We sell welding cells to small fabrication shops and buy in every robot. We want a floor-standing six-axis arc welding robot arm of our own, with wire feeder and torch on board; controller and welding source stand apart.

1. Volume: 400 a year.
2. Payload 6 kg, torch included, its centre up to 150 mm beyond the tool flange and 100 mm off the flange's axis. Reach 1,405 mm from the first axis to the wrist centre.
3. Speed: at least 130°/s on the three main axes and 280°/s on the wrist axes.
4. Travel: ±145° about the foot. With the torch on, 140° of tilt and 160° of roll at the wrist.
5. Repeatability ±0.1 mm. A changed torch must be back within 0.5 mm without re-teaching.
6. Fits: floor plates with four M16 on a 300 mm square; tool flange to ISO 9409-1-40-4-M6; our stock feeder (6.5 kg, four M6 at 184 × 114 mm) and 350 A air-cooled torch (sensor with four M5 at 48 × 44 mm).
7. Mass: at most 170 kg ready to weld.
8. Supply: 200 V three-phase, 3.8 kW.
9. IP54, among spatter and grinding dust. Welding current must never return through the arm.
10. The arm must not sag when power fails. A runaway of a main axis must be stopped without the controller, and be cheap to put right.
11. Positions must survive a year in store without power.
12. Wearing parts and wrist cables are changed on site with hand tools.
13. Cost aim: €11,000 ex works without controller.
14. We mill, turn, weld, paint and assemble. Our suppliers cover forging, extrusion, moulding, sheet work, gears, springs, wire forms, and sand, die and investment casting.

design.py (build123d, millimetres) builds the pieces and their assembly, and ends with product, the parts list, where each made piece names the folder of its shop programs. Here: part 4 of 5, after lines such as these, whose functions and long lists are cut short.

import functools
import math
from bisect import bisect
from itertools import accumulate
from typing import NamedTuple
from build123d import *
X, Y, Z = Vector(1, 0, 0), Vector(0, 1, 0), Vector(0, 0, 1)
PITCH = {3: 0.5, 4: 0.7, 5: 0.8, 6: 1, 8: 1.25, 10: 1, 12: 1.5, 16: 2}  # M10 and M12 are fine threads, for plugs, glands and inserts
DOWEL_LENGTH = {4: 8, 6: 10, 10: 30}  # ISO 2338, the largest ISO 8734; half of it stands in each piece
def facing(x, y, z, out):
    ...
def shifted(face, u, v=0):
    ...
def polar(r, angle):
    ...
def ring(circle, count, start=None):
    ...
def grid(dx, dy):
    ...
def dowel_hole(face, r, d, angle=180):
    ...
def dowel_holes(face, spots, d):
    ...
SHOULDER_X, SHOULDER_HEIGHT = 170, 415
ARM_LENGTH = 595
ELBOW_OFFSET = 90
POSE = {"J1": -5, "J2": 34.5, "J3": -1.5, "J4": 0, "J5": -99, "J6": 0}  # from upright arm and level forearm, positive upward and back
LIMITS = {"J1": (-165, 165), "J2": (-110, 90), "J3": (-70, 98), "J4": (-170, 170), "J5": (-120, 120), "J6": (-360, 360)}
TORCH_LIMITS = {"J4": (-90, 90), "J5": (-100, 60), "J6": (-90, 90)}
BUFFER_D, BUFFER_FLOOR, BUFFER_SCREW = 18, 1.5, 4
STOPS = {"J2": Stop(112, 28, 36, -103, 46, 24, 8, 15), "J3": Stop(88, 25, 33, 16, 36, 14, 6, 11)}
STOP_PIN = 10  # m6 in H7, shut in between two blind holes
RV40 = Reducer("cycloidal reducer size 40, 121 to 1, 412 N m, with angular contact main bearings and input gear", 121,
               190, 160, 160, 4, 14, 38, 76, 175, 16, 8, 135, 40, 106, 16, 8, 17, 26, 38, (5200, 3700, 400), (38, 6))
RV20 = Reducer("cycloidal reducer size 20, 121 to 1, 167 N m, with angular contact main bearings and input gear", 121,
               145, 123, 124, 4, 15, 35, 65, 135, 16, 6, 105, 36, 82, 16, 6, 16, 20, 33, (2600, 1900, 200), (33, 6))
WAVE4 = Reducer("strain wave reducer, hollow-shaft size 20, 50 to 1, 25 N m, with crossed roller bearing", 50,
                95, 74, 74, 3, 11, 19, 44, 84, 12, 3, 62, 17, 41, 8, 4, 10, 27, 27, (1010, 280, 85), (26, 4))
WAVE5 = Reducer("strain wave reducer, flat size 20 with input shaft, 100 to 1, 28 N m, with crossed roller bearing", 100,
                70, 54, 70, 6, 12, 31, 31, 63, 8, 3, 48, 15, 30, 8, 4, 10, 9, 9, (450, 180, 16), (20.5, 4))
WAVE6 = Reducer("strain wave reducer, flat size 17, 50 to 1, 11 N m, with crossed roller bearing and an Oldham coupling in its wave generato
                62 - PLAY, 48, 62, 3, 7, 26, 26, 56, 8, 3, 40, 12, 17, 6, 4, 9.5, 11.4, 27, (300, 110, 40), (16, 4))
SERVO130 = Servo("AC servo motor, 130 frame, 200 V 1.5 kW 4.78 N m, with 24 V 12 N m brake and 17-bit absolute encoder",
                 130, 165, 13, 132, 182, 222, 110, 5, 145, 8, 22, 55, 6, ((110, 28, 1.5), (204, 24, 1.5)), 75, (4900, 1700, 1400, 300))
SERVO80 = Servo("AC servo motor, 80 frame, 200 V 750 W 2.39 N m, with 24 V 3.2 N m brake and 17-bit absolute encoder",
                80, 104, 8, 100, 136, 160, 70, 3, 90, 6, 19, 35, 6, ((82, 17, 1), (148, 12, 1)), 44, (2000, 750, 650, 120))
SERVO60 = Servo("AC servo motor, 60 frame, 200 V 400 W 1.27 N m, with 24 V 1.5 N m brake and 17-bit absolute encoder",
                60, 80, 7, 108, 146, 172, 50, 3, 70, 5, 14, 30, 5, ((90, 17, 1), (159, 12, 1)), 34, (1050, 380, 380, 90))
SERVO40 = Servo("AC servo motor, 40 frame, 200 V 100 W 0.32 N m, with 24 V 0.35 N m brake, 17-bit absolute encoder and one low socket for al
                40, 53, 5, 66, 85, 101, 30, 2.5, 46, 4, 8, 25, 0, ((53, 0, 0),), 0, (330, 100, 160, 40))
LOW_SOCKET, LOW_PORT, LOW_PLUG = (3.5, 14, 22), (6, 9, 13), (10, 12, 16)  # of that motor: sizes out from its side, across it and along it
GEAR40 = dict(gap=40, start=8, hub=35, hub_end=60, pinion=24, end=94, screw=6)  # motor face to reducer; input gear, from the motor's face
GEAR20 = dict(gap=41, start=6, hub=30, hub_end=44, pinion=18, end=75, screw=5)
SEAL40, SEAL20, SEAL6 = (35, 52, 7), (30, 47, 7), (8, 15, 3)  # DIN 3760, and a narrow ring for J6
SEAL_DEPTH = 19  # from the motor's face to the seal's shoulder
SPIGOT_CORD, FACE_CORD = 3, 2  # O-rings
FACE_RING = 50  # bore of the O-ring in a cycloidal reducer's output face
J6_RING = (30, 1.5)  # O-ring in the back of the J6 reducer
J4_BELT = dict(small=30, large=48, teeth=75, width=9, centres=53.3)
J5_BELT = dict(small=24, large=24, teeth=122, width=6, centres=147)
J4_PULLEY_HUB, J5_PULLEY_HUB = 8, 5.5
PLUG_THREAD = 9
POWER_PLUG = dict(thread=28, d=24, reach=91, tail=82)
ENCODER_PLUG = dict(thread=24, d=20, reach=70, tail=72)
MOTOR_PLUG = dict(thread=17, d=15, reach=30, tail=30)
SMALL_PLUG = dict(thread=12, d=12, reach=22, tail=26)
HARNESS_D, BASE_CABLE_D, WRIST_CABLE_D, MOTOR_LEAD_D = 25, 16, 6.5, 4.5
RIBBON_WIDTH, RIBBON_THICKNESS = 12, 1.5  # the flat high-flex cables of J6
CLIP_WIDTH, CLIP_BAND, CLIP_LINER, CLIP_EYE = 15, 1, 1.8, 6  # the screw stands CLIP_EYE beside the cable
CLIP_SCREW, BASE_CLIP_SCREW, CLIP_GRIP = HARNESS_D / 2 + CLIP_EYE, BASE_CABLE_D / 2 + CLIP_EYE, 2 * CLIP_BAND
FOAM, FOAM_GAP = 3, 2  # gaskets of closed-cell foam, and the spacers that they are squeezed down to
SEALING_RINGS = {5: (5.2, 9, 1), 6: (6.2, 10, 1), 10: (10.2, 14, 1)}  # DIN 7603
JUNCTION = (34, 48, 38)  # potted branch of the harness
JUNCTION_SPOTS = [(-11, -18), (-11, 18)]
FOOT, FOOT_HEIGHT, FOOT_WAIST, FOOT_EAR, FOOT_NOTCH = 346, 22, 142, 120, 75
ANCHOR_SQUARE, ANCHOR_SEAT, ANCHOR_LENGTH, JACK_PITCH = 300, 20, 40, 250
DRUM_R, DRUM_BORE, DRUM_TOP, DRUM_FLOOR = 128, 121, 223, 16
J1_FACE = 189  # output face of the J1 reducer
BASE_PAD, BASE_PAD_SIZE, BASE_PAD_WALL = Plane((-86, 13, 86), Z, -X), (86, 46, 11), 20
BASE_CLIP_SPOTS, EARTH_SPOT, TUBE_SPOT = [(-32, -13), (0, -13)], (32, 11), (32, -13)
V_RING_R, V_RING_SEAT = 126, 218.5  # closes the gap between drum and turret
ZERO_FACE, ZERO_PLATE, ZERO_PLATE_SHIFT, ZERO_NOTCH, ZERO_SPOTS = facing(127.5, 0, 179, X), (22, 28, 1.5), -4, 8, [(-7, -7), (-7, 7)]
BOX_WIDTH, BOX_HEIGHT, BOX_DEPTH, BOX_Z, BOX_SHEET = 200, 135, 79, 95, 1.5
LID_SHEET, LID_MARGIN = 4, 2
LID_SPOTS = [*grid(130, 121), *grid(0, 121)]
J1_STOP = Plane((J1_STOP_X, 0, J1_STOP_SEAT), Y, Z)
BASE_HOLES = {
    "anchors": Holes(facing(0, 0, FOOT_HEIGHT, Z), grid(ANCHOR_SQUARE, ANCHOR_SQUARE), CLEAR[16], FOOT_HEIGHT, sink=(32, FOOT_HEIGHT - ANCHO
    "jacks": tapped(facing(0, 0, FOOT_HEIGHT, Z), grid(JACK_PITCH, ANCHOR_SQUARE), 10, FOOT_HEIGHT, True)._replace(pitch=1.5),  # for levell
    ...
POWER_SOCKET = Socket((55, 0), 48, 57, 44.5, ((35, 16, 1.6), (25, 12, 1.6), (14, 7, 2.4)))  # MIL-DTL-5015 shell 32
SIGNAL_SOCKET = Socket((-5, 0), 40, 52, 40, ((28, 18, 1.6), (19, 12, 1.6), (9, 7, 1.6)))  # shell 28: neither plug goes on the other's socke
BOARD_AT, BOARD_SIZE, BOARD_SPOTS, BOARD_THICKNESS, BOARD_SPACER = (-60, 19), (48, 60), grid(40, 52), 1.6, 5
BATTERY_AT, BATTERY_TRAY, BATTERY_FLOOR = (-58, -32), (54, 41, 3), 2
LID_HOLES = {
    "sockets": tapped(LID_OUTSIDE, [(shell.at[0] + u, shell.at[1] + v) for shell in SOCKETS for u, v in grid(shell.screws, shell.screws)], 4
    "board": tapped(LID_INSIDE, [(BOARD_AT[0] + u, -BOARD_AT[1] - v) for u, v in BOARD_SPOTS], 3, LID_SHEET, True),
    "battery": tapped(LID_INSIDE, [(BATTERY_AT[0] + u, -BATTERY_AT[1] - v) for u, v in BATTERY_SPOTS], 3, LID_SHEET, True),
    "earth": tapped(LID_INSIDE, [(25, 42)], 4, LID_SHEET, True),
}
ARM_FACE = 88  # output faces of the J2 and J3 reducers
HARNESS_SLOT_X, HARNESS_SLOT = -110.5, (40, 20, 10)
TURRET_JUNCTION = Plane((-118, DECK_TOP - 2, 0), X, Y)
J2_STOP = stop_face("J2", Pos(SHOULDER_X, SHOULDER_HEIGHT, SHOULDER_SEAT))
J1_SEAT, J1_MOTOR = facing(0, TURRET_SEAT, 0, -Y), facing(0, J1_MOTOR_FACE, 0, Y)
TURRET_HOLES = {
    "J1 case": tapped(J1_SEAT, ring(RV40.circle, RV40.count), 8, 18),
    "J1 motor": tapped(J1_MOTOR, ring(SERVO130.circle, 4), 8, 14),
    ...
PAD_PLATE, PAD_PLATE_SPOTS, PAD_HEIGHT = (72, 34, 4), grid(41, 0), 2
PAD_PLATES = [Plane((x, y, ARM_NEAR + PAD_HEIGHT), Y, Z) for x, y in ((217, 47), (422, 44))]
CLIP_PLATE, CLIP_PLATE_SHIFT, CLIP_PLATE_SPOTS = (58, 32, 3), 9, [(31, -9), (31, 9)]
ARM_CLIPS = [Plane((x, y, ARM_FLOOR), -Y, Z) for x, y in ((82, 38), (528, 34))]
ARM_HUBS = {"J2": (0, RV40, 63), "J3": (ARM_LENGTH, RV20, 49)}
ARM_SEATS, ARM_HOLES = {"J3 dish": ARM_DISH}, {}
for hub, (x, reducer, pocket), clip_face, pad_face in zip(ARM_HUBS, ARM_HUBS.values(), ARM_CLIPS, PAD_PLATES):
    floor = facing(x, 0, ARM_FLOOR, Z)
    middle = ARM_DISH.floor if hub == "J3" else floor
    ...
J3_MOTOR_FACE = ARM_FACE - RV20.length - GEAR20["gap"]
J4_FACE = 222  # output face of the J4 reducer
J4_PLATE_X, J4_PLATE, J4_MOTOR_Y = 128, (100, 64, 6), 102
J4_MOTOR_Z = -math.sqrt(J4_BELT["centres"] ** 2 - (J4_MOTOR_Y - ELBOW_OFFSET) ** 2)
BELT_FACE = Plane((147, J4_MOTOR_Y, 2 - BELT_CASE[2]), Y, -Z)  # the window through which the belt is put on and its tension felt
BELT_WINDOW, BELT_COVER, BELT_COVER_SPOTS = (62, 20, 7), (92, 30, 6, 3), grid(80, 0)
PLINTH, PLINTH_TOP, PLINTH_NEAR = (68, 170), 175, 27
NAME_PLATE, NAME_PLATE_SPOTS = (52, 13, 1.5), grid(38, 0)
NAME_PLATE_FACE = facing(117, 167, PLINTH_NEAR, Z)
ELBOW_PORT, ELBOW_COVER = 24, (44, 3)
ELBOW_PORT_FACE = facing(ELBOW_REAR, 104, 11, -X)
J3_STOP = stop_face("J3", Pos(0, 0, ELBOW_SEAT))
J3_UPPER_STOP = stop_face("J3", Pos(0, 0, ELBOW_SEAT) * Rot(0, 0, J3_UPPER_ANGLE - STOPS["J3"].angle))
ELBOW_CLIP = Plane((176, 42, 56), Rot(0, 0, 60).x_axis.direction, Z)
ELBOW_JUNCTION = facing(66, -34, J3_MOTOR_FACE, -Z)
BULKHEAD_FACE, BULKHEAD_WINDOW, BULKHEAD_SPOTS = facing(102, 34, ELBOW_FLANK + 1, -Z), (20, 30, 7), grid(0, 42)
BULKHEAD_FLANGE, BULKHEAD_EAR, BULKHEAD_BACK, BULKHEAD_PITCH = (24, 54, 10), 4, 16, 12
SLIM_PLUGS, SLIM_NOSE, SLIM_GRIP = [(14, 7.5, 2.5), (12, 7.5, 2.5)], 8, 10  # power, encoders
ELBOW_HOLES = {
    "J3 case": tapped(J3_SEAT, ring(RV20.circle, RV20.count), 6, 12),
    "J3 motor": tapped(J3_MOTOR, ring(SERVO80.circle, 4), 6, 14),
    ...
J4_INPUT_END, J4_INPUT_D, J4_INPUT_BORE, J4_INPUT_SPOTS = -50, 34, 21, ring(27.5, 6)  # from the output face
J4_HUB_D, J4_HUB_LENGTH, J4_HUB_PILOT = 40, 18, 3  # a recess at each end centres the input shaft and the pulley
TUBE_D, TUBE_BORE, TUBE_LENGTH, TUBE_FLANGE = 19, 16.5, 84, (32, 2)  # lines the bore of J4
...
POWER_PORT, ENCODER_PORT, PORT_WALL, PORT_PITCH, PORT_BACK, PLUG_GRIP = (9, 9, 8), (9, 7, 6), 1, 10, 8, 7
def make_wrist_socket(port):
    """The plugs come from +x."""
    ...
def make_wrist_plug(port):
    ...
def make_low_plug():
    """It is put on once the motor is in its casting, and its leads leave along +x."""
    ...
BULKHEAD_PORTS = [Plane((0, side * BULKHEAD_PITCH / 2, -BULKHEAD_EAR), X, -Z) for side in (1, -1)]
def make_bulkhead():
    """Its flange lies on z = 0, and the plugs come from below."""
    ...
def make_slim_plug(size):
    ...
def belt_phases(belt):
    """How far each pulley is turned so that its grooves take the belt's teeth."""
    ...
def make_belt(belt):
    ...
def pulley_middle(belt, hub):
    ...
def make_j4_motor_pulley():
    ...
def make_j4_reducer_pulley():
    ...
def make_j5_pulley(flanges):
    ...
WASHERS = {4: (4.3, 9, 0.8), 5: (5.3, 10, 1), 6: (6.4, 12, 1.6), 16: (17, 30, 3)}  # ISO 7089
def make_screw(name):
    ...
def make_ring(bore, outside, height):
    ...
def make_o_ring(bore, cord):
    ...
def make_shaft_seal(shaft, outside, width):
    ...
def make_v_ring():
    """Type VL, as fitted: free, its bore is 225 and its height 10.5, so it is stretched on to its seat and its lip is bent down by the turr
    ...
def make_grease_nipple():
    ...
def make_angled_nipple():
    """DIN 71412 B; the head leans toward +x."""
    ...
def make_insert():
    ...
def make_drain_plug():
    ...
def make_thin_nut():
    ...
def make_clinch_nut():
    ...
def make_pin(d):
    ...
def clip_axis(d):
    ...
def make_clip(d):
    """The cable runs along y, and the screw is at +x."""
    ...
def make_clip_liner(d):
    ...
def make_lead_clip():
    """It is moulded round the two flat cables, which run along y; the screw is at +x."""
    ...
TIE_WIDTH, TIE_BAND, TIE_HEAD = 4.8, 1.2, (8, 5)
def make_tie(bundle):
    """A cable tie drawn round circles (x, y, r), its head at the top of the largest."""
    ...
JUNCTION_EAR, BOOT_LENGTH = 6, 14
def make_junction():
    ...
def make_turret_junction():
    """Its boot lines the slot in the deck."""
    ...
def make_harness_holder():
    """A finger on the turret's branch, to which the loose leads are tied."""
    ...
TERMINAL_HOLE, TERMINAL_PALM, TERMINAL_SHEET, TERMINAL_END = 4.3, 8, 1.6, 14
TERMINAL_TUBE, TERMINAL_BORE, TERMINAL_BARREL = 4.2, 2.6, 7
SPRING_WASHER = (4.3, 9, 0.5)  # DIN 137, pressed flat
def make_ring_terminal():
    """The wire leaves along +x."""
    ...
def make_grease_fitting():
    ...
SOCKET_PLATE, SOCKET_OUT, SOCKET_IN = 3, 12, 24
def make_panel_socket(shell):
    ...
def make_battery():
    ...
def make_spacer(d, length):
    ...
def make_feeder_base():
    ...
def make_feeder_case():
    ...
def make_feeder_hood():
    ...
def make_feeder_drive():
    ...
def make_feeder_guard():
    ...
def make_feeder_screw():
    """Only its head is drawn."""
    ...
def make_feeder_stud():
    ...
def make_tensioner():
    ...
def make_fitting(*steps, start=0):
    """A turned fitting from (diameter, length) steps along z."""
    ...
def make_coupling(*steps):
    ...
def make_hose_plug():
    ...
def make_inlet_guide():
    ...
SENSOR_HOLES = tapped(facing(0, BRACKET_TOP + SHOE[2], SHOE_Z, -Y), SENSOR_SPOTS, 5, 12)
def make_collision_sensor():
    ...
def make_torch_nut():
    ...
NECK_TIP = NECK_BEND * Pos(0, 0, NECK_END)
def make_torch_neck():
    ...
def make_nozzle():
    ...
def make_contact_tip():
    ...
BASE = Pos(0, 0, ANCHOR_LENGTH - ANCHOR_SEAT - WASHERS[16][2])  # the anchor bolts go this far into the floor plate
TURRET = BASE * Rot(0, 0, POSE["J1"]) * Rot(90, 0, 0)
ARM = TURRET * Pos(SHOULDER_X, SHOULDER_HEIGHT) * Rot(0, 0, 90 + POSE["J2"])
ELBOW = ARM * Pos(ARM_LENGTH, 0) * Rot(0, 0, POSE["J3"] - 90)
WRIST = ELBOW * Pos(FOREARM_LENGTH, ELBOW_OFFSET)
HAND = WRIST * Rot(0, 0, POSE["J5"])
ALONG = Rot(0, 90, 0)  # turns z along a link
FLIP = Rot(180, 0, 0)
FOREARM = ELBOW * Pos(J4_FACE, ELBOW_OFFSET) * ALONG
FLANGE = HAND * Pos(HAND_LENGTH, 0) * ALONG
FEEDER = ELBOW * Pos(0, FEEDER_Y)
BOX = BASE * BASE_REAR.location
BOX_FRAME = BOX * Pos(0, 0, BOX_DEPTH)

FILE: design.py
LID = BOX_FRAME * Pos(0, 0, FOAM_GAP)
BOARD = LID * Pos(*BOARD_AT, -BOARD_SPACER) * FLIP
BATTERY = LID * Pos(*BATTERY_AT) * FLIP

UNIT = {  # the reducers' cases
    1: TURRET * J1_SEAT.location * Pos(0, 0, RV40.back), 2: TURRET * Pos(SHOULDER_X, SHOULDER_HEIGHT, ARM_FACE), 3: ELBOW * Pos(0, 0, ARM_FACE),
    4: FOREARM, 5: WRIST * Pos(0, 0, J5_FACE) * FLIP, 6: HAND * Pos(J6_FACE, 0) * ALONG}
OUTPUT = {1: BASE * Pos(0, 0, J1_FACE) * FLIP, 2: ARM * Pos(0, 0, ARM_FACE), 3: ARM * Pos(ARM_LENGTH, 0, ARM_FACE), 4: FOREARM, 5: HAND * Pos(0, 0, J5_FACE) * FLIP, 6: UNIT[6]}
J4_PLATE_AT = ELBOW * Pos(J4_PLATE_X - J4_PLATE[2], J4_MOTOR_Y, J4_MOTOR_Z) * facing(0, 0, 0, X).location
J6_FLANGE_AT = HAND * Pos(J6_MOTOR_FACE, 0) * ALONG
MOTOR = {
    1: UNIT[1] * Pos(0, 0, -RV40.length - GEAR40["gap"]) * Rot(0, 0, 180), 2: UNIT[2] * Pos(0, 0, -RV40.length - GEAR40["gap"]) * Rot(0, 0, 180),
    3: UNIT[3] * Pos(0, 0, -RV20.length - GEAR20["gap"]) * Rot(0, 0, 180), 4: J4_PLATE_AT * Rot(0, 0, -90),
    5: WRIST * J5_PLATE_FACE.location, 6: J6_FLANGE_AT}
SERVO = {1: SERVO130, 2: SERVO130, 3: SERVO80, 4: SERVO60, 5: SERVO40, 6: SERVO40}
J4_BELT_X = J4_FACE + J4_INPUT_END - J4_HUB_LENGTH - pulley_middle(J4_BELT, 0)
J4_BELT_AT = ELBOW * Plane((J4_BELT_X, J4_MOTOR_Y, J4_MOTOR_Z), (0, ELBOW_OFFSET - J4_MOTOR_Y, -J4_MOTOR_Z), X).location
J4_SMALL, J4_LARGE = belt_phases(J4_BELT)
J4_MOTOR_PULLEY = J4_BELT_AT * Rot(0, 0, J4_SMALL) * Pos(0, 0, -pulley_middle(J4_BELT, J4_PULLEY_HUB))
J4_ROTOR = J4_BELT_AT * Rot(0, 0, J4_SMALL) * Pos(0, 0, J4_PLATE_X - J4_PLATE[2] - J4_BELT_X)
J4_INPUT = J4_BELT_AT * Pos(J4_BELT["centres"], 0, J4_FACE - J4_BELT_X) * Rot(0, 0, J4_LARGE)
J4_HUB = J4_INPUT * Pos(0, 0, J4_INPUT_END) * FLIP
J4_PULLEY = J4_HUB * Pos(0, 0, J4_HUB_LENGTH)
J5_SHAFTS = [WRIST * Pos(x, 0) * Rot(0, 0, phase) for x, phase in zip((J5_MOTOR_X, 0), belt_phases(J5_BELT))]
J5_PULLEYS = [shaft * Pos(0, 0, J5_PULLEY_Z) for shaft in J5_SHAFTS]
AXLE = WRIST * Pos(0, 0, AXLE_SEAT)
BUSH_AT = HAND * Pos(0, 0, -SERVO40.frame / 2 - BUSH_GAP) * FLIP
COIL_DRUM_AT = AXLE * Pos(0, 0, -AXLE_FLANGE[1]) * FLIP
BEARING_AT = HAND * Pos(0, 0, -HAND_HALF)
COVERS = [WRIST * face.location for face in COVER_FACES.values()]
STOP_AT = {"J1": BASE * J1_STOP.location, "J2": TURRET * J2_STOP.location, "J3": ELBOW * J3_STOP.location, "J3 upper": ELBOW * J3_UPPER_STOP.location}
BUFFERS = {"J1": [STOP_AT["J1"] * pocket.floor.location for pocket in J1_POCKETS],
           "J2": [STOP_AT["J2"] * stop_holes("J2")[end].face.location for end in ("front", "back")],
           "J3": [STOP_AT[block] * stop_holes("J3")[end].face.location for block, end in (("J3 upper", "front"), ("J3", "back"))]}
BUFFER_FLOORS = {axis: [place * Pos(0, 0, BUFFER_FLOOR) for place in spots] for axis, spots in BUFFERS.items()}
ZERO_PLATE_AT = BASE * ZERO_FACE.location
BASE_CLIPS = [BASE * shifted(BASE_PAD, *spot).location for spot in BASE_CLIP_SPOTS]
CLIPS = [*(ARM * face.offset(CLIP_PLATE[2]).location for face in ARM_CLIPS), ELBOW * ELBOW_CLIP.location]
JUNCTIONS = [TURRET * TURRET_JUNCTION.location, ELBOW * ELBOW_JUNCTION.location]
FEEDER_PLATE_PLACE = ELBOW * facing(FEEDER_PLATE_AT[0], PLINTH_TOP, FEEDER_PLATE_AT[1], Y).location
BARS = [FEEDER_PLATE_PLACE * Pos(x, 0, FEEDER_PLATE[2]) * Rot(0, 0, 90) for x, _ in grid(BAR_PITCH, 0)]
PORTS = [FEEDER * port.location for port in FEEDER_PORTS]
TENSIONERS = [FEEDER * facing(x, 132, WIRE_Z - 4, Y).location for x in TENSIONER_X]
SHOE_AT = FLANGE * facing(0, BRACKET_TOP, SHOE_Z, Y).location
TORCH = FLANGE * Pos(0, TORCH_Y, SHOE_Z + SENSOR_LENGTH / 2 + SENSOR_NOSE)
NECK = TORCH * Pos(0, 0, TORCH_NUT[1])
NOZZLE_AT = NECK * NECK_TIP * Pos(0, 0, GUARD[1] + DIFFUSER[1])
HOSE_COUPLING = FLANGE * Pos(0, TORCH_Y, SHOE_Z - SENSOR_LENGTH / 2) * FLIP


def plug_place(axis, k, turn):
    """A plug on a motor's socket; at turn 0 its cable leaves toward the motor's shaft end."""
    return MOTOR[axis] * motor_socket(SERVO[axis], k).location * Rot(0, 0, 90 + turn)


POWER_PLUGS = [plug_place(1, 0, 0), plug_place(2, 0, -90)]
ENCODER_PLUGS = [plug_place(1, 1, -16), plug_place(2, 1, -90)]
MOTOR_PLUGS = [plug_place(3, 0, -90), plug_place(4, 0, 0)]
SMALL_PLUGS = [plug_place(3, 1, -90), plug_place(4, 1, 45)]
LOW_PLUGS = [MOTOR[k] * Pos(motor_socket(SERVO40, 0).offset(LOW_SOCKET[0]).origin) for k in (5, 6)]
BULKHEAD = ELBOW * BULKHEAD_FACE.location
BULKHEAD_PLUGS = [BULKHEAD * port.location for port in BULKHEAD_PORTS]
WRIST_SOCKETS = [WRIST * Pos(-104, 21 * side, -62) for side in (1, -1)]  # power and encoders, under the far cover
WRIST_PLUGS = [[mouth * Pos(0, 0, z) for z in (PORT_PITCH / 2, -PORT_PITCH / 2)] for mouth in WRIST_SOCKETS]
WRIST_TIE, TIED_Y = WRIST * Plane((J5_MOTOR_X, 0, -39), Y, -Z).location, encoder_radius(SERVO40) + WRIST_CABLE_D / 2
LEAD_CLIP_AT = WRIST * LEAD_CLIP_FACE.location
HOSE_TIES = [("elbow", ELBOW * Plane((447, 239, 33), -Z, (1, -0.9, 0)).location), ("hand", HAND * Plane((-62, 106, 5), -Z, (1, 0.8, 0)).location), ("flange", HAND * Plane((110, TORCH_Y, 0), -Z, X).location)]


def on(frame, holes, above=0):
    return [frame * place for place in places(holes, above)]


def behind(frame, holes, grip=None):
    """Places on the far side of through holes, looking the other way."""
    return [place * FLIP for place in on(frame, holes, -(holes.depth if grip is None else grip))]


def flange_screws(axis, spots):
    return [MOTOR[axis] * Pos(x, y, -SERVO[axis].flange) * FLIP for x, y in spots]


NIPPLES = [*on(TURRET, TURRET_HOLES["J1 grease"]), on(TURRET, TURRET_HOLES["J2 grease"])[0] * Rot(0, 0, 90), *on(ELBOW, ELBOW_HOLES["grease"])]
GREASE_FITTINGS = [*behind(BASE, BASE_HOLES["drain"]), *behind(BASE, BASE_HOLES["outlet"])]
GEAR_RINGS = [MOTOR[k] * Pos(0, 0, gear["end"]) for k, gear in ((1, GEAR40), (2, GEAR40), (3, GEAR20))]
TERMINALS = [on(LID, LID_HOLES["earth"])[0], on(BASE, BASE_HOLES["earth"])[0] * Rot(0, 0, 90)]
DRAINS = [*on(BASE, BASE_HOLES["outlet"]), *on(ARM, ARM_HOLES["J2 drain"]), *on(ARM, ARM_HOLES["J3 drain"])]
LARGE_DOWELS = [*(on(OUTPUT[k], dowel_hole(Plane.XY, *unit.dowel))[0] for k, unit in ((1, RV40), (2, RV40), (3, RV20))), *on(FLANGE, FLANGE_HOLES["pin"]),
                *on(FLANGE, BRACKET_HOLES["mount dowels"]), *on(FLANGE, BRACKET_HOLES["shoe dowels"]), *on(FLANGE, dowel_holes(SENSOR_HOLES.face, SENSOR_PINS, PIN))]
SMALL_DOWELS = [*(on(OUTPUT[k], dowel_hole(Plane.XY, *unit.dowel))[0] for k, unit in ((4, WAVE4), (5, WAVE5), (6, WAVE6))), *on(FOREARM, FOREARM_HOLES["wrist dowel"])]
FIXINGS = {  # what they hold: standard part, body, places. All but the anchors and the earth screws are set with thread locker
    "anchor washers": ("ISO7089 M16", "base", on(BASE, BASE_HOLES["anchors"], ANCHOR_SEAT - FOOT_HEIGHT)),
    "anchors": ("ISO4017 M16x40", "base", on(BASE, BASE_HOLES["anchors"], ANCHOR_SEAT - FOOT_HEIGHT + WASHERS[16][2])),
    "base clips": ("ISO4762 M6x12", "base", on(BASE, BASE_HOLES["clips"], CLIP_GRIP)),
    "J1 output": ("ISO4762 M8x35", "base", behind(BASE, BASE_HOLES["output"])),
    "J1 stop": ("ISO4762 M8x20", "base", on(STOP_AT["J1"], J1_BLOCK_HOLES["screws"], -J1_BLOCK_HOLES["screws"].sink[1])),
    "J1 buffers": ("ISO7380 M4x12", "base", BUFFER_FLOORS["J1"][:1]),
    "zero plate": ("ISO7380 M4x8", "base", on(BASE, BASE_HOLES["zero"], ZERO_PLATE[2])),
    "box": ("ISO4762 M5x12", "base", on(BASE, BASE_HOLES["box"], BOX_SHEET)),
    "lid": ("ISO7380 M4x10", "base", on(LID, plain(LID_SHEET, LID_SPOTS, 4))),
    "sockets": ("ISO7380 M4x8", "base", on(LID, LID_HOLES["sockets"], SOCKET_PLATE)),
    "board": ("ISO4762 M3x10", "base", on(LID, LID_HOLES["board"], BOARD_SPACER + BOARD_THICKNESS)),
    "battery": ("ISO4762 M3x6", "base", on(LID, LID_HOLES["battery"], BATTERY_FLOOR)),
    "lid earth": ("ISO4762 M4x6", "base", [TERMINALS[0] * Pos(0, 0, TERMINAL_SHEET + SPRING_WASHER[2])]),
    "base earth": ("ISO4762 M4x8", "base", [TERMINALS[1] * Pos(0, 0, TERMINAL_SHEET + SPRING_WASHER[2])]),
    "J1 case": ("ISO4762 M8x40", "turret", on(UNIT[1], case_holes(RV40))),
    "J2 case": ("ISO4762 M8x40", "turret", on(UNIT[2], case_holes(RV40))),
    "J1 motor": ("ISO4762 M8x25", "turret", flange_screws(1, ring(SERVO130.circle, 4))),
    "J2 motor": ("ISO4762 M8x25", "turret", flange_screws(2, ring(SERVO130.circle, 4))),
    "J2 stop": ("ISO4762 M8x40", "turret", on(STOP_AT["J2"], stop_holes("J2")["screws"], -stop_holes("J2")["screws"].sink[1])),
    "J2 buffers": ("ISO7380 M4x8", "turret", BUFFER_FLOORS["J2"]),
    "deck plugs": ("ISO4026 M8x8", "turret", behind(TURRET, TURRET_HOLES["fixture"], 10.5)),
    "turret junction": ("ISO4762 M4x12", "turret", on(JUNCTIONS[0], plain(JUNCTION_EAR, JUNCTION_SPOTS, 4))),
    "J1 gear": ("ISO4762 M6x50", "J1 rotor", [GEAR_RINGS[0] * Pos(0, 0, SEALING_RINGS[6][2])]),
    "J2 gear": ("ISO4762 M6x50", "J2 rotor", [GEAR_RINGS[1] * Pos(0, 0, SEALING_RINGS[6][2])]),
    "J3 gear": ("ISO4762 M5x50", "J3 rotor", [GEAR_RINGS[2] * Pos(0, 0, SEALING_RINGS[5][2])]),
    "J2 output": ("ISO4762 M8x40", "arm", on(ARM, ARM_HOLES["J2 output"])),
    "J3 output": ("ISO4762 M6x40", "arm", on(ARM, ARM_HOLES["J3 output"])),
    "pad plates": ("ISO7380 M6x12", "arm", [p for hub in ARM_HUBS for p in on(ARM, ARM_HOLES[f"{hub} plate"], PAD_PLATE[2])]),
    "clip plates": ("ISO4762 M4x10", "arm", [p for hub in ARM_HUBS for p in on(ARM, ARM_HOLES[f"{hub} clip plate"], CLIP_PLATE[2])]),
    "arm clips": ("ISO4762 M6x16", "arm", [clip * Pos(CLIP_SCREW, 0, CLIP_GRIP) for clip in CLIPS[:2]]),
    "J3 case": ("ISO4762 M6x30", "elbow", on(UNIT[3], case_holes(RV20))),
    "J3 motor": ("ISO4762 M6x20", "elbow", flange_screws(3, ring(SERVO80.circle, 4))),
    "J3 stop": ("ISO4762 M6x40", "elbow", [p for block in ("J3", "J3 upper") for p in on(STOP_AT[block], stop_holes("J3")["screws"], -stop_holes("J3")["screws"].sink[1])]),
    "J3 buffers": ("ISO7380 M4x8", "elbow", BUFFER_FLOORS["J3"]),
    "bulkhead": ("ISO4762 M4x10", "elbow", on(ELBOW, ELBOW_HOLES["bulkhead"], BULKHEAD_EAR)),

    "elbow clip": ("ISO4762 M6x12", "elbow", [CLIPS[2] * Pos(CLIP_SCREW, 0, CLIP_GRIP)]),
    "elbow junction": ("ISO4762 M4x14", "elbow", on(JUNCTIONS[1], plain(JUNCTION_EAR, JUNCTION_SPOTS, 4))),
    "name plate": ("ISO7380 M3x6", "elbow", on(ELBOW, ELBOW_HOLES["name plate"], NAME_PLATE[2])),
    "elbow cover": ("ISO7380 M4x8", "elbow", on(ELBOW, ELBOW_HOLES["port"], ELBOW_COVER[1])),
    "belt cover": ("ISO7380 M4x10", "elbow", on(ELBOW, ELBOW_HOLES["belt cover"], BELT_COVER[3])),
    "J4 case": ("ISO4762 M3x16", "elbow", on(UNIT[4], case_holes(WAVE4))),
    "J4 motor": ("ISO4762 M5x12", "elbow", flange_screws(4, ring(SERVO60.circle, 4))),
    "J4 plate washers": ("ISO7089 M5", "elbow", on(ELBOW, ELBOW_HOLES["J4 plate"], J4_PLATE[2])),
    "J4 plate": ("ISO4762 M5x16", "elbow", on(ELBOW, ELBOW_HOLES["J4 plate"], J4_PLATE[2] + WASHERS[5][2])),
    "feeder plate": ("ISO4762 M6x16", "elbow", on(ELBOW, ELBOW_HOLES["plinth"], FEEDER_PLATE[2])),
    "feeder washers": ("ISO7089 M6", "elbow", [p for bar in BARS for p in on(bar, BAR_HOLES["feeder"], -BAR_HOLES["feeder"].sink[1])]),
    "feeder": ("ISO4762 M6x16", "elbow", [p for bar in BARS for p in on(bar, BAR_HOLES["feeder"], WASHERS[6][2] - BAR_HOLES["feeder"].sink[1])]),
    "feeder bar washers": ("ISO7089 M6", "elbow", on(FEEDER_PLATE_PLACE, FEEDER_PLATE_HOLES, BAR[2] - BAR_HOLES["plate"].sink[1])),
    "feeder bars": ("ISO4762 M6x20", "elbow", on(FEEDER_PLATE_PLACE, FEEDER_PLATE_HOLES, BAR[2] - BAR_HOLES["plate"].sink[1] + WASHERS[6][2])),
    "J4 motor pulley": ("ISO4026 M4x5", "J4 rotor", [J4_MOTOR_PULLEY * facing(-SERVO60.shaft / 2 - 5, 0, J4_PULLEY_HUB / 2, -X).location]),
    "J4 pulley": ("ISO4762 M3x35", "J4 input", on(J4_PULLEY, plain(2 * pulley_middle(J4_BELT, 0), J4_INPUT_SPOTS, 3))),
    "J4 output": ("ISO4762 M4x35", "forearm", behind(FOREARM, FOREARM_HOLES["output"])),
    "wrist": ("ISO4762 M4x16", "forearm", [FOREARM * holes.face.location for holes in FOREARM_SCREW_HOLES]),
    "J5 case": ("ISO4762 M3x25", "forearm", behind(UNIT[5], case_holes(WAVE5))),
    "J5 motor": ("ISO4762 M4x10", "forearm", flange_screws(5, SMALL_MOTOR_SPOTS)),
    "J5 plate washers": ("ISO7089 M4", "forearm", on(WRIST, WRIST_HOLES["J5 plate"], J5_PLATE[1])),
    "J5 plate": ("ISO4762 M4x14", "forearm", on(WRIST, WRIST_HOLES["J5 plate"], J5_PLATE[1] + WASHERS[4][2])),
    "axle": ("ISO10642 M4x20", "forearm", on(COIL_DRUM_AT, COIL_DRUM_HOLES)),
    "lead clip washer": ("ISO7089 M4", "forearm", on(WRIST, WRIST_HOLES["clip"], LEAD_CLIP[3])),
    "lead clip": ("ISO4762 M4x10", "forearm", on(WRIST, WRIST_HOLES["clip"], LEAD_CLIP[3] + WASHERS[4][2])),
    "covers": ("ISO10642 M3x12", "forearm", [p for cover in COVERS for p in on(cover, COVER_HOLES, FOAM_GAP)]),
    "J5 motor pulley": ("ISO4026 M3x5", "J5 rotor", [J5_PULLEYS[0] * facing(SERVO40.shaft / 2 - SHAFT_FLAT + 5, 0, J5_PULLEY_HUB / 2, X).location]),
    "J5 pulley": ("ISO4026 M3x5", "J5 input", [J5_PULLEYS[1] * facing(SERVO40.shaft / 2 - SHAFT_FLAT + 5, 0, J5_PULLEY_HUB / 2, X).location]),
    "J5 output": ("ISO4762 M4x14", "hand", behind(HAND, HAND_HOLES["J5 output"])),
    "J6 motor": ("ISO4762 M4x12", "hand", flange_screws(6, SMALL_MOTOR_SPOTS)),
    "J6 case": ("ISO4762 M3x35", "hand", on(UNIT[6], case_holes(WAVE6))),
    "cap": ("ISO10642 M3x8", "hand", on(HAND * HAND_REAR_FACE.location, CAP_HOLES)),
    "generator end": ("ISO4762 M3x8", "J6 rotor", [MOTOR[6] * Pos(0, 0, SERVO40.shaft_length + GENERATOR_CAP[1])]),
    "generator": ("ISO4026 M3x4", "J6 rotor", [MOTOR[6] * facing(0, 0, GENERATOR[2], way).offset(SERVO40.shaft / 2 - flat + 4).location for way, flat in ((X, SHAFT_FLAT), (Y, 0))]),
    "J6 output": ("ISO4762 M4x12", "flange", on(FLANGE, FLANGE_HOLES["output"])),
    "mount": ("ISO4762 M6x16", "flange", on(FLANGE, MOUNT_HOLES["flange"], MOUNT_GRIP - MOUNT_HEIGHT)),
    "bracket": ("ISO4762 M8x30", "flange", behind(FLANGE, BRACKET_HOLES["mount"])),
    "shoe": ("ISO4762 M8x25", "flange", behind(FLANGE, BRACKET_HOLES["shoe"])),
    "sensor washers": ("ISO7089 M5", "flange", on(SHOE_AT, SHOE_HOLES["sensor"], -SHOE_HOLES["sensor"].sink[1])),
    "sensor": ("ISO4762 M5x20", "flange", on(SHOE_AT, SHOE_HOLES["sensor"], WASHERS[5][2] - SHOE_HOLES["sensor"].sink[1])),
}
KINDS = {"ISO4762": "Cap screw", "ISO7380": "Button screw", "ISO10642": "Countersunk screw", "ISO4026": "Set screw", "ISO4017": "Anchor bolt", "ISO7089": "Washer"}


def piece_name(standard):
    kind, size = standard.split()
    return f"{KINDS[kind]} {size}"


def fixings(standard):
    """All copies of one standard part, in the order of FIXINGS."""
    part = make_ring(*WASHERS[int(standard[9:])]) if standard.startswith("ISO7089") else make_screw(standard)
    return [place * part for name, _, spots in FIXINGS.values() if name == standard for place in spots]


def held_by(*roles):
    """The names of the copies in these fixings."""
    counts, names = {}, {}
    for role, (standard, _, spots) in FIXINGS.items():
        first = counts.get(standard, 0)
        counts[standard] = first + len(spots)
        names[role] = [f"{piece_name(standard)}-{first + k + 1}" for k in range(len(spots))]
    return [name for role in roles for name in names[role]]


def copies(part, spots):
    return [place * part for place in spots]


# ---------------------------------------------------------------- Words for the product
FRAMES = {"base": BASE, "turret": TURRET, "arm": ARM, "elbow": ELBOW, "forearm": WRIST, "hand": HAND, "flange": HAND}
ORANGE, BLACK, GREY, EARTH_LEAD = "#f07c1a paint", "#1c1c1e paint", "#9aa0ac plastic", "#8fb52a plastic"


def xyz(vector):
    return [round(v, 4) + 0.0 for v in vector]


def toward(frame, way=Z):
    return (frame * Pos(way)).position - frame.position


def numbered(name, *numbers):
    return [f"{name}-{n}" for n in numbers]


def made(folder, material, finish):
    return {"folder": folder, "material": material, "finish": finish}


def bought(name, material, finish, grams, threads=(), **more):
    return {"bought": name, "material": material, "finish": finish, "grams": grams, **({"threads": list(threads)} if threads else {}), **more}


def thread(place, d, length, male=False, pitch=None):
    return {"male": male, "d": d, "pitch": pitch or PITCH[d], "from": xyz(place.position), "to": xyz((place * Pos(0, 0, -length)).position)}


def threads(holes):
    return [thread(place, holes.d, holes.thread) for place in places(holes)]


def reducer_pieces(name, unit, finish, input_name, input_threads=()):
    case, output, shaft = unit.grams
    return {f"{name} case": bought(unit.name, "alloy steel", finish, case),
            f"{name} output": bought(unit.name, "bearing steel", "bright steel", output, threads(output_holes(unit))),
            input_name: bought(unit.name, "alloy steel", "bright steel", shaft, input_threads)}


def motor_pieces(name, servo):
    def socket_thread(k):
        _, d, pitch = servo.sockets[k]
        foot = motor_socket(servo, k).location
        return [thread(foot * Pos(0, 0, PLUG_THREAD), d, PLUG_THREAD, True, pitch)] if servo.socket_foot else ()

    stator, rotor, brake, encoder = servo.grams
    return {f"{name} stator": bought(servo.name, "electrical steel", BLACK, stator, socket_thread(0)),
            f"{name} rotor": bought(servo.name, "steel", "bright steel", rotor, threads(shaft_thread(servo)) if servo in END_SCREWS else ()),
            f"{name} brake": bought(servo.name, "steel", BLACK, brake),
            f"{name} encoder": bought(servo.name, "aluminium", BLACK, encoder, socket_thread(-1))}


def plug(name, finish, grams, servo, k):
    _, d, pitch = servo.sockets[k]
    return bought(name, "aluminium", finish, grams, [thread(Pos(0, 0, PLUG_THREAD), d, PLUG_THREAD - 0.5, False, pitch)])


def hinge(name, carrier, body, place, **more):
    return {"name": name, "type": "hinge", "on": carrier, "moves": body, "at": xyz(place.position), "axis": xyz(toward(place)), **more}


def axis(name, carrier, body, place):
    tables = {"range": LIMITS, "range_with_torch": TORCH_LIMITS}
    return hinge(name, carrier, body, place, **{key: [limit - POSE[name] for limit in table[name]] for key, table in tables.items() if name in table})


def put(names, frame, way, travel):
    return {"put": [names] if isinstance(names, str) else names, "from": xyz(toward(frame, way)), "travel": travel}


def fasten(*roles):
    """A step for each direction that these screws come from."""
    steps = []
    for role in roles:
        standard, _, spots = FIXINGS[role]
        ways = {}
        for name, place in zip(held_by(role), spots):
            ways.setdefault(tuple(xyz(toward(place))), []).append(name)
        steps += [{"put": names, "from": list(way), "travel": int(standard.partition("x")[2] or 0) + 3} for way, names in ways.items()]
    return steps


def group(name, steps, frame, way, travel):
    """What is built aside, and the step that brings it in."""
    return [{"group": name, "steps": steps}, put(f"@{name}", frame, way, travel)]


def first(*names):
    return {"put": list(names)}


def servo_parts(name, n):
    return [f"{name} motor {part}-{n}" for part in ("stator", "rotor", "brake", "encoder")]


def stop_steps(k):
    name = f"J{k}"
    cups = [*(put(f"{name} buffer-{n + 1}", place, Z, 10) for n, place in enumerate(BUFFERS[name])), *fasten(f"{name} buffers")]
    if name not in STOPS:  # the buffers of J1 overhang the block's screws, and go on after them
        return [put(f"{name} stop block-1", STOP_AT[name], Z, 50), *fasten(f"{name} stop"), *cups, put("Thin nut M4-1", BUFFERS[name][1], Z, 25)]
    if name == "J3":  # one buffer on each of its two blocks
        return [put(numbered("Stop pin", 2, 3), STOP_AT[name], Z, 20), put(numbered("J3 stop block", 1, 2), STOP_AT[name], Z, 50), *fasten("J3 stop"), *cups]
    return [put(f"Stop pin-{k - 1}", STOP_AT[name], Z, 20), *group(f"{name} stop", [first(f"{name} stop block-1"), *cups], STOP_AT[name], Z, 50), *fasten(f"{name} stop")]


def doweled_reducer(name, n, dowel, *more):
    """On the bench, the unit hangs by its output's tapped holes under a press plate, and the dowel goes in through a guide in that plate: the case hangs free, and the bearing takes no force."""
    return [first(f"{name} reducer output-{n}", f"{name} reducer case-{n}", *more), dowel]


def cycloid_steps(k, name, n):
    """A cycloidal reducer with its O-rings, and its motor with the input gear."""
    spigot_ring = f"Main spigot O-ring-{n}" if name == "Main" else "J3 spigot O-ring-1"
    reducer = [*doweled_reducer(name, n, put(f"Large dowel-{k}", UNIT[k], Z, 10)), {"put": [spigot_ring], "in_place": "opened"}, put(f"Output O-ring-{k}", UNIT[k], Z, 10)]
    motor = [first(*servo_parts(name, n)), put(f"{name} reducer input gear-{n}", MOTOR[k], Z, 60), put(f"{name} gear sealing ring-{n}", MOTOR[k], Z, 5), *fasten(f"J{k} gear")]
    return [put(f"{name} shaft seal-{n}", MOTOR[k], -Z, 25), put({1: "Grease nipple-1", 2: "Angled grease nipple-1", 3: "Grease nipple-2"}[k], NIPPLES[k - 1], Z, 10),
            *group(f"J{k} reducer", reducer, UNIT[k], Z, 60), *fasten(f"J{k} case"), *group(f"J{k} motor", motor, MOTOR[k], -Z, 200), *fasten(f"J{k} motor")]


def drain_steps(k):
    return [put(f"Sealing ring-{k}", DRAINS[k - 1], Z, 5), put(f"Drain plug-{k}", DRAINS[k - 1], Z, 12)]


def earth_steps(n, role):
    return [*(put(f"{name}-{n}", TERMINALS[n - 1], Z, 10) for name in ("Earth terminal", "Spring washer")), *fasten(role)]


def dowel_step(n):
    return put(f"Small dowel-{n}", SMALL_DOWELS[n - 1], Z, 8)


def torch_dowel_step(n):
    return put(numbered("Large dowel", n, n + 1), LARGE_DOWELS[n - 1], Z, 8)


def clip_step(n):
    return put([f"Harness clip-{n}", f"Clip liner-{n}"], CLIPS[n - 1], Z, 45)


def leg(body, *points):
    """Points (x, y, z) or (x, y, z, direction) of a cable, in the side view of that body's link."""
    return [(body, (FRAMES[body] * Pos(*p[:3])).position, toward(FRAMES[body], Vector(p[3]).normalized()) if len(p) > 3 else None) for p in points]


def at(body, place, way):
    return [(body, place.position, toward(place, way))]


def tail(body, place, size):
    """A cable's end in an angle plug."""
    return at(body, place * Pos(size["tail"], 0, size["reach"]), -X)


def clipped(body, clip, way, d=HARNESS_D):
    """A cable's straight run through a clip."""
    return [spot for y in (-1, 1) for spot in at(body, clip * Pos(0, way * y * CLIP_WIDTH / 2, clip_axis(d)), Y * way)]


def crimped(terminal):
    return at("base", terminal * Pos(TERMINAL_END, 0, TERMINAL_TUBE / 2), -X)


def socket_pin(shell, u=0, v=0, way=-Z):
    """A cable's start behind one of the lid's sockets."""
    return at("base", LID * Pos(shell.at[0] + u, shell.at[1] + v, LID_SHEET - SOCKET_IN), way)


def cable(d, finish, *legs):
    spots = [spot for run in legs for spot in run]
    through = []
    for k, (body, point, way) in enumerate(spots):
        if way is None:
            before, after = point - spots[k - 1][1], spots[k + 1][1] - point
            way = before.normalized() * after.length + after.normalized() * before.length
        through.append([body, xyz(point), xyz(way.normalized())])
    return {"d": d, "finish": finish, "through": through}


# Service coils between the lid and the clips: the lid comes 150 out on them, and can be turned over
POWER_COIL = [(-160, 53, 95), (-119, 20, 104), (-123, -38, 122), (-174, -59, 137), (-216, -31, 139), (-221, 13, 131), (-187, 50, 117), (-143, 61, 106), (-110, 44, 93)]
SIGNAL_COIL = [(-193, 40, 84), (-147, 47, 78), (-108, 6, 71), (-126, -46, 66), (-185, -56, 63), (-220, -19, 56), (-213, 27, 53), (-167, 59, 57), (-118, 49, 55)]
EARTH_COIL = [(-190, 30, 103), (-150, -5, 100), (-180, -35, 100), (-205, 0, 112), (-170, 30, 135), (-130, 70, 135), (-98, 68, 130)]


def base_loop(r, rise, side):
    """From its clip round the pedestal in a rolling loop, which J1 pays out and takes up, to the turret's boot."""
    low, high, turn = DRUM_FLOOR + BASE_CABLE_D / 2 + 1, 146, 325
    bend = (high - low) / 2
    sweep = math.degrees(bend / r)

    def on_bend(angle):
        along, up = polar(1, angle)
        bearing = turn - sweep * (1 - along)
        return (*polar(r, bearing), low + bend * (1 + up), (*polar(-up, bearing + 90), along))

    def on_leg(bearing, z, way):
        return (*polar(r, bearing), z, (*polar(way, bearing + 90), 0))

    return [*leg("base", on_leg(turn - sweep - 25, low, 1), *map(on_bend, range(-90, 91, 45)), on_leg(240, high, -1), rise),
            *leg("turret", (HARNESS_SLOT_X, TURRET_JUNCTION.origin.Y - BOOT_LENGTH, 10 * side, Y))]


def bulkhead_tail(side, outside):
    """From the elbow's branch to the back of the bulkhead."""
    return [*leg("elbow", (ELBOW_JUNCTION.origin.X + 4 + 5 * side, ELBOW_JUNCTION.origin.Y + 6, J3_MOTOR_FACE - JUNCTION[2], -Z), outside),
            *at("elbow", BULKHEAD * Pos(0, side * BULKHEAD_PITCH / 2, BULKHEAD_BACK), -Z)]


def wrist_way(side, *inside):
    """From its plug in the bulkhead through the bore of J4 to a socket in the wrist. The twist of J4 spreads between that plug and the tie on the J5 motor."""
    z = 3.6 * side
    return [*at("elbow", BULKHEAD_PLUGS[side < 0] * Pos(0, 0, SLIM_GRIP), Z), *leg("elbow", *inside, (J4_FACE - TUBE_LENGTH, ELBOW_OFFSET, z, X), (J4_FACE - 30, ELBOW_OFFSET, z, X)),
            *leg("forearm", (WRIST_NECK - 60, 4 * side, z / 2, X), (-205, 14 * side, -4), (-170, 23 * side, -12), (J5_MOTOR_X, TIED_Y * side, -39, (0.1, -0.1 * side, -1))),
            *at("forearm", WRIST_SOCKETS[side < 0] * Pos(-POWER_PORT[0] - PORT_BACK, 0), X)]


def from_wrist_plug(axis, side):
    return at("forearm", WRIST_PLUGS[side < 0][axis - 5] * Pos(PLUG_GRIP, 0), X)


def j5_lead(side):
    """It crosses its fellow under the cover, and goes down through the window to the motor's plug."""
    y = -side * MOTOR_LEAD_D / 2
    return [*from_wrist_plug(5, side), *leg("forearm", (-86, 21 * side, -57, X), (-71, 6 * side, -55.5 - y, -Y * side), (-85, -8 * side, -56, -X), (-99, -4 * side, -40, (0, 0.1 * side, 1)), (-98, y, -16, Z)),
            *at("forearm", LOW_PLUGS[0] * Pos(LOW_PLUG[0], y), -X)]


def j6_ribbon(side):
    """Through the anchor and the drum's gate into the clock spring, then through the bush's slit; in the bush it is folded toward the motor's plug."""
    start, end, outer, inner, count = 105, -849, 23.5, 13.2, 18  # of the spiral, as the wrist housing sees it

    def beside(x, y, heading):
        u, v = polar(side * RIBBON_THICKNESS / 2, heading + 90)
        return x + u, y + v, COIL_Z, (*polar(1, heading), 0)

    def on_coil(k, turn=0):
        angle = start + (end - start) * k / count - turn
        return beside(*polar(outer + (inner - outer) * k / count, angle), angle - 92)

    x, offset = LEAD_CLIP_FACE.origin.X, -side * RIBBON_THICKNESS / 2
    return [*from_wrist_plug(6, side),
            *leg("forearm", *(beside(x + way * LEAD_CLIP[1] / 2, 0, 0) for way in (-1, 1)), beside(*polar(COIL_BORE / 2, COIL_GATE_ANGLE), 38), *map(on_coil, range(count // 2))),
            *leg("hand", *(on_coil(k, POSE["J5"]) for k in range(count // 2, count + 1)), beside(3.5, -12.2, 180), beside(-3.7, -5, 90), (offset - 3.7, 1, COIL_Z + 6, Z)),
            *at("hand", LOW_PLUGS[1] * Pos(LOW_PLUG[0], 0, offset), -X)]


def on_hose(k, x=0):
    body, tie = HOSE_TIES[k]
    return at(body, tie * Pos(x, 0), Z)


def hose_tie(body, tie):
    """A cable tie round the torch hose and the sensor's lead, which moves with them"""
    r = LEAD_BESIDE + TIE_BAND
    return cable(2 * TIE_BAND, "white plastic", *(at(body, tie * Pos(SENSOR_LEAD_D / 2, 0) * Rot(0, 0, angle) * Pos(r, 0), Y) for angle in range(0, 361, 60)))


if __name__ == "__main__":
    assembly = Compound(children=[
        BASE * make_base(),  # Base-1
        TURRET * make_turret(),  # Turret-1
        ARM * make_lower_arm(),  # Lower arm-1
        ELBOW * make_elbow(),  # Elbow housing-1
        FOREARM * make_forearm(),  # Forearm-1
        WRIST * make_wrist_housing(),  # Wrist housing-1
        HAND * make_tilting_body(),  # Tilting body-1
        FLANGE * make_tool_flange(),  # Tool flange-1
        BOX * make_connector_box(),  # Connector box-1
        LID * make_box_lid(),  # Box lid-1
        BOX_FRAME * make_lid_gasket(),  # Lid gasket-1
        BASE * Pos(-(FOOT + BOX_DEPTH) / 2 + 1.5, 0, BOX_Z + BOX_HEIGHT / 2) * make_rating_plate(),  # Rating plate-1
        BOARD * make_battery_board(),  # Battery board-1
        STOP_AT["J1"] * make_j1_stop(),  # J1 stop block-1
        STOP_AT["J2"] * make_j2_stop(),  # J2 stop block-1
        *copies(make_j3_stop(), [STOP_AT["J3"], STOP_AT["J3 upper"]]),  # J3 stop block
        *copies(make_j1_buffer(), BUFFERS["J1"]),  # J1 buffer
        *copies(make_j2_buffer(), BUFFERS["J2"]),  # J2 buffer
        *copies(make_j3_buffer(), BUFFERS["J3"]),  # J3 buffer
        ZERO_PLATE_AT * make_zero_plate(),  # Zero plate-1
        *copies(make_pad_plate(), [ARM * face.location for face in PAD_PLATES]),  # Pad plate
        *copies(make_clip_plate(), [ARM * face.location for face in ARM_CLIPS]),  # Clip plate
        ELBOW * NAME_PLATE_FACE.location * make_name_plate(),  # Name plate-1
        ELBOW * ELBOW_PORT_FACE.location * make_elbow_cover(),  # Elbow cover-1
        ELBOW * BELT_FACE.location * make_belt_cover(),  # Belt cover-1
        J4_PLATE_AT * make_j4_motor_plate(),  # J4 motor plate-1
        J4_HUB * make_pulley_hub(),  # J4 pulley hub-1
        FOREARM * make_cable_tube(),  # Cable tube-1
        WRIST * J5_PLATE_FACE.location * make_j5_motor_plate(),  # J5 motor plate-1
        AXLE * make_stub_axle(),  # Stub axle-1
        BUSH_AT * make_axle_bush(),  # Axle bush-1
        COIL_DRUM_AT * make_cable_drum(),  # Cable drum-1
        *copies(make_wrist_gasket(), COVERS),  # Wrist gasket
        *copies(make_wrist_cover(), [cover * Pos(0, 0, FOAM_GAP) for cover in COVERS]),  # Wrist cover
        HAND * HAND_REAR_FACE.location * make_hand_cap(),  # J6 motor cap-1
        J6_FLANGE_AT * make_j6_motor_flange(),  # J6 motor flange-1
        FLANGE * make_torch_mount(),  # Torch mount-1
        FLANGE * make_torch_bracket(),  # Torch bracket-1
        SHOE_AT * make_torch_insulator(),  # Torch insulator-1
        FEEDER_PLATE_PLACE * make_feeder_plate(),  # Feeder plate-1
        *copies(make_feeder_insulator(), BARS),  # Feeder insulator
        *copies(make_reducer_case(RV40), [UNIT[1], UNIT[2]]),  # Main reducer case
        *copies(make_reducer_output(RV40), [OUTPUT[1], OUTPUT[2]]),  # Main reducer output

        *copies(make_input_gear(SERVO130, GEAR40), [MOTOR[1], MOTOR[2]]),  # Main reducer input gear
        UNIT[3] * make_reducer_case(RV20),  # J3 reducer case-1
        OUTPUT[3] * make_reducer_output(RV20),  # J3 reducer output-1
        MOTOR[3] * make_input_gear(SERVO80, GEAR20),  # J3 reducer input gear-1
        UNIT[4] * make_reducer_case(WAVE4),  # J4 reducer case-1
        OUTPUT[4] * make_reducer_output(WAVE4),  # J4 reducer output-1
        J4_INPUT * make_j4_input(),  # J4 reducer input-1
        UNIT[5] * make_reducer_case(WAVE5),  # J5 reducer case-1
        OUTPUT[5] * make_reducer_output(WAVE5),  # J5 reducer output-1
        J5_SHAFTS[1] * Pos(0, 0, J5_FACE) * make_j5_input(),  # J5 reducer input-1
        UNIT[6] * make_reducer_case(WAVE6),  # J6 reducer case-1
        OUTPUT[6] * make_reducer_output(WAVE6),  # J6 reducer output-1
        MOTOR[6] * make_wave_generator(),  # J6 wave generator-1
        *copies(make_stator(SERVO130), [MOTOR[1], MOTOR[2]]),  # Main motor stator
        *copies(make_rotor(SERVO130), [MOTOR[1], MOTOR[2]]),  # Main motor rotor
        *copies(make_brake(SERVO130), [MOTOR[1], MOTOR[2]]),  # Main motor brake
        *copies(make_encoder(SERVO130), [MOTOR[1], MOTOR[2]]),  # Main motor encoder
        MOTOR[3] * make_stator(SERVO80),  # J3 motor stator-1
        MOTOR[3] * make_rotor(SERVO80),  # J3 motor rotor-1
        MOTOR[3] * make_brake(SERVO80),  # J3 motor brake-1
        MOTOR[3] * make_encoder(SERVO80),  # J3 motor encoder-1
        MOTOR[4] * make_stator(SERVO60),  # J4 motor stator-1
        J4_ROTOR * make_rotor(SERVO60),  # J4 motor rotor-1
        MOTOR[4] * make_brake(SERVO60),  # J4 motor brake-1
        MOTOR[4] * make_encoder(SERVO60),  # J4 motor encoder-1
        *copies(make_stator(SERVO40), [MOTOR[5], MOTOR[6]]),  # Wrist motor stator
        *copies(make_rotor(SERVO40), [J5_SHAFTS[0] * Pos(0, 0, J5_MOTOR_FACE), MOTOR[6]]),  # Wrist motor rotor
        *copies(make_brake(SERVO40), [MOTOR[5], MOTOR[6]]),  # Wrist motor brake
        *copies(make_encoder(SERVO40), [MOTOR[5], MOTOR[6]]),  # Wrist motor encoder
        *copies(make_angle_plug(**POWER_PLUG), POWER_PLUGS),  # Power plug
        *copies(make_angle_plug(**ENCODER_PLUG), ENCODER_PLUGS),  # Encoder plug
        *copies(make_angle_plug(**MOTOR_PLUG), MOTOR_PLUGS),  # Motor plug
        *copies(make_angle_plug(**SMALL_PLUG), SMALL_PLUGS),  # Small encoder plug
        WRIST_SOCKETS[0] * make_wrist_socket(POWER_PORT),  # Wrist socket-1
        *copies(make_wrist_plug(POWER_PORT), WRIST_PLUGS[0]),  # Wrist plug
        WRIST_SOCKETS[1] * make_wrist_socket(ENCODER_PORT),  # Wrist encoder socket-1
        *copies(make_wrist_plug(ENCODER_PORT), WRIST_PLUGS[1]),  # Wrist encoder plug
        *copies(make_low_plug(), LOW_PLUGS),  # Wrist motor plug
        WRIST_TIE * make_tie([(TIED_Y, 0, WRIST_CABLE_D / 2), (0, 0, encoder_radius(SERVO40)), (-TIED_Y, 0, WRIST_CABLE_D / 2), (0, 0, encoder_radius(SERVO40))]),  # Cable tie-1
        LEAD_CLIP_AT * make_lead_clip(),  # Lead clip-1
        J4_BELT_AT * make_belt(J4_BELT),  # J4 belt-1
        J4_MOTOR_PULLEY * make_j4_motor_pulley(),  # J4 motor pulley-1
        J4_PULLEY * make_j4_reducer_pulley(),  # J4 reducer pulley-1
        WRIST * Pos(J5_MOTOR_X, 0, J5_PULLEY_Z + pulley_middle(J5_BELT, J5_PULLEY_HUB)) * make_belt(J5_BELT),  # J5 belt-1
        J5_PULLEYS[0] * make_j5_pulley(2),  # J5 pulley-1
        J5_PULLEYS[1] * make_j5_pulley(0),  # J5 reducer pulley-1
        BEARING_AT * make_ring(BEARING[0], BEARING[0] + 4.2, BEARING[2]),  # J5 bearing inner ring-1
        BEARING_AT * make_ring(BEARING[0] + 4.4, BEARING[1], BEARING[2]),  # J5 bearing outer ring-1
        *copies(make_shaft_seal(*SEAL40), [MOTOR[k] * Pos(0, 0, SEAL_DEPTH - SEAL40[2]) for k in (1, 2)]),  # Main shaft seal
        MOTOR[3] * Pos(0, 0, SEAL_DEPTH - SEAL20[2]) * make_shaft_seal(*SEAL20),  # J3 shaft seal-1
        MOTOR[6] * Pos(0, 0, J6_SEAL_AT) * make_shaft_seal(*SEAL6),  # J6 shaft seal-1
        UNIT[6] * Pos(0, 0, 0.4 * J6_RING[1] - WAVE6.length) * make_o_ring(*J6_RING),  # J6 O-ring-1
        BASE * Pos(0, 0, V_RING_SEAT) * make_v_ring(),  # J1 V-ring-1
        *copies(make_o_ring(155, SPIGOT_CORD), [UNIT[k] * Pos(0, 0, spigot_groove(RV40)[0]) for k in (1, 2)]),  # Main spigot O-ring
        UNIT[3] * Pos(0, 0, spigot_groove(RV20)[0]) * make_o_ring(119, SPIGOT_CORD),  # J3 spigot O-ring-1
        *copies(make_o_ring(FACE_RING, FACE_CORD), [OUTPUT[k] * Pos(0, 0, -0.4 * FACE_CORD) for k in (1, 2, 3)]),  # Output O-ring
        *copies(make_grease_nipple(), NIPPLES[::2]),  # Grease nipple
        NIPPLES[1] * make_angled_nipple(),  # Angled grease nipple-1
        *copies(make_ring(*SEALING_RINGS[10]), DRAINS),  # Sealing ring
        *copies(make_ring(*SEALING_RINGS[6]), GEAR_RINGS[:2]),  # Main gear sealing ring
        GEAR_RINGS[2] * make_ring(*SEALING_RINGS[5]),  # J3 gear sealing ring-1
        *copies(make_grease_fitting(), GREASE_FITTINGS),  # Grease line fitting
        *copies(make_drain_plug(), [drain * Pos(0, 0, SEALING_RINGS[10][2]) for drain in DRAINS]),  # Drain plug
        BUFFER_FLOORS["J1"][1] * make_thin_nut(),  # Thin nut M4-1
        *copies(make_pin(STOP_PIN), [STOP_AT[block] * Pos(0, 0, -DOWEL_LENGTH[STOP_PIN] / 2) for block in ("J2", "J3", "J3 upper")]),  # Stop pin
        *copies(make_insert(), [place * FLIP for place in on(SHOE_AT, SHOE_HOLES["bracket"])]),  # Threaded insert
        *copies(make_clip(HARNESS_D), CLIPS),  # Harness clip
        *copies(make_clip_liner(HARNESS_D), CLIPS),  # Clip liner
        *copies(make_clip(BASE_CABLE_D), BASE_CLIPS),  # Base clip
        *copies(make_clip_liner(BASE_CABLE_D), BASE_CLIPS),  # Base clip liner
        JUNCTIONS[0] * make_turret_junction(),  # Turret junction-1
        JUNCTIONS[0] * make_harness_holder(),  # Harness holder-1
        JUNCTIONS[1] * make_junction(),  # Elbow junction-1
        *copies(make_ring_terminal(), TERMINALS),  # Earth terminal
        *copies(make_ring(*SPRING_WASHER), [place * Pos(0, 0, TERMINAL_SHEET) for place in TERMINALS]),  # Spring washer
        BULKHEAD * make_bulkhead(),  # Elbow bulkhead-1
        BULKHEAD_PLUGS[0] * make_slim_plug(SLIM_PLUGS[0]),  # Elbow plug-1
        BULKHEAD_PLUGS[1] * make_slim_plug(SLIM_PLUGS[1]),  # Elbow encoder plug-1
        *copies(make_clinch_nut(), [BOX_FRAME * Pos(x, y, -BOX_SHEET) * FLIP for x, y in LID_SPOTS]),  # Clinch nut
        LID * Pos(*POWER_SOCKET.at, LID_SHEET) * make_panel_socket(POWER_SOCKET),  # Power socket-1
        LID * Pos(*SIGNAL_SOCKET.at, LID_SHEET) * make_panel_socket(SIGNAL_SOCKET),  # Signal socket-1
        BATTERY * make_battery(),  # Encoder battery-1
        *copies(make_spacer(3, BOARD_SPACER), on(LID, LID_HOLES["board"])),  # Board spacer
        *copies(make_spacer(4, FOAM_GAP), [BOX_FRAME * Pos(spot) for spot in LID_SPOTS]),  # Lid spacer
        *copies(make_spacer(3, FOAM_GAP), [cover * Pos(spot) for cover in COVERS for spot in COVER_SPOTS]),  # Cover spacer
        *copies(make_pin(6), [place * Pos(0, 0, -DOWEL_LENGTH[6] / 2) for place in LARGE_DOWELS]),  # Large dowel
        *copies(make_pin(4), [place * Pos(0, 0, -DOWEL_LENGTH[4] / 2) for place in SMALL_DOWELS]),  # Small dowel
        FEEDER * make_feeder_base(),  # Feeder base-1
        FEEDER * make_feeder_case(),  # Feeder case-1
        FEEDER * make_feeder_hood(),  # Feeder hood-1
        FEEDER * make_feeder_drive(),  # Feeder drive plate-1
        FEEDER * make_feeder_guard(),  # Feeder guard-1
        *copies(make_feeder_screw(), [FEEDER * Pos(spot) for spot in FEEDER_SCREWS]),  # Feeder screw
        *copies(make_feeder_stud(), [FEEDER * Pos(spot) for spot in FEEDER_STUDS]),  # Feeder stud
        TENSIONERS[0] * make_tensioner(),  # Rear tensioner-1
        TENSIONERS[1] * make_tensioner(),  # Front tensioner-1
        PORTS[0] * make_inlet_guide(),  # Wire inlet-1
        PORTS[1] * make_coupling((26, 8), (32, 12)),  # Gas inlet-1
        FEEDER * facing(EURO_SOCKET, WIRE_Y, WIRE_Z, X).location * make_fitting((22, 10), (30, EURO_PLUG - EURO_SOCKET - 10), EURO_THREAD[::2]),  # Euro socket-1
        FEEDER * CURRENT_SOCKET.location * make_fitting((30, 4), (20, 14)),  # Welding current socket-1
        PORTS[2] * make_coupling((11, 9), (17, 14)),  # Water outlet-1
        PORTS[3] * make_coupling((11, 9), (17, 14)),  # Water return-1
        FEEDER * facing(EURO_PLUG, WIRE_Y, WIRE_Z, X).location * make_hose_plug(),  # Hose plug-1
        HOSE_COUPLING * make_fitting((20, 6), (COUPLING[0], COUPLING[1] - 12), (22, 6)),  # Hose coupling-1
        FLANGE * make_collision_sensor(),  # Collision sensor-1
        TORCH * make_torch_nut(),  # Torch nut-1
        NECK * make_torch_neck(),  # Torch neck-1
        NECK * NECK_TIP * make_ring(5, *GUARD),  # Neck insulator-1
        NECK * NECK_TIP * Pos(0, 0, GUARD[1]) * make_ring(5, *DIFFUSER),  # Gas diffuser-1
        NOZZLE_AT * make_nozzle(),  # Gas nozzle-1
        NOZZLE_AT * make_contact_tip(),  # Contact tip-1
        *fixings("ISO4762 M3x6"),  # Cap screw M3x6
        *fixings("ISO4762 M3x8"),  # Cap screw M3x8
        *fixings("ISO4762 M3x10"),  # Cap screw M3x10
        *fixings("ISO4762 M3x16"),  # Cap screw M3x16
        *fixings("ISO4762 M3x25"),  # Cap screw M3x25
        *fixings("ISO4762 M3x35"),  # Cap screw M3x35
        *fixings("ISO4762 M4x6"),  # Cap screw M4x6
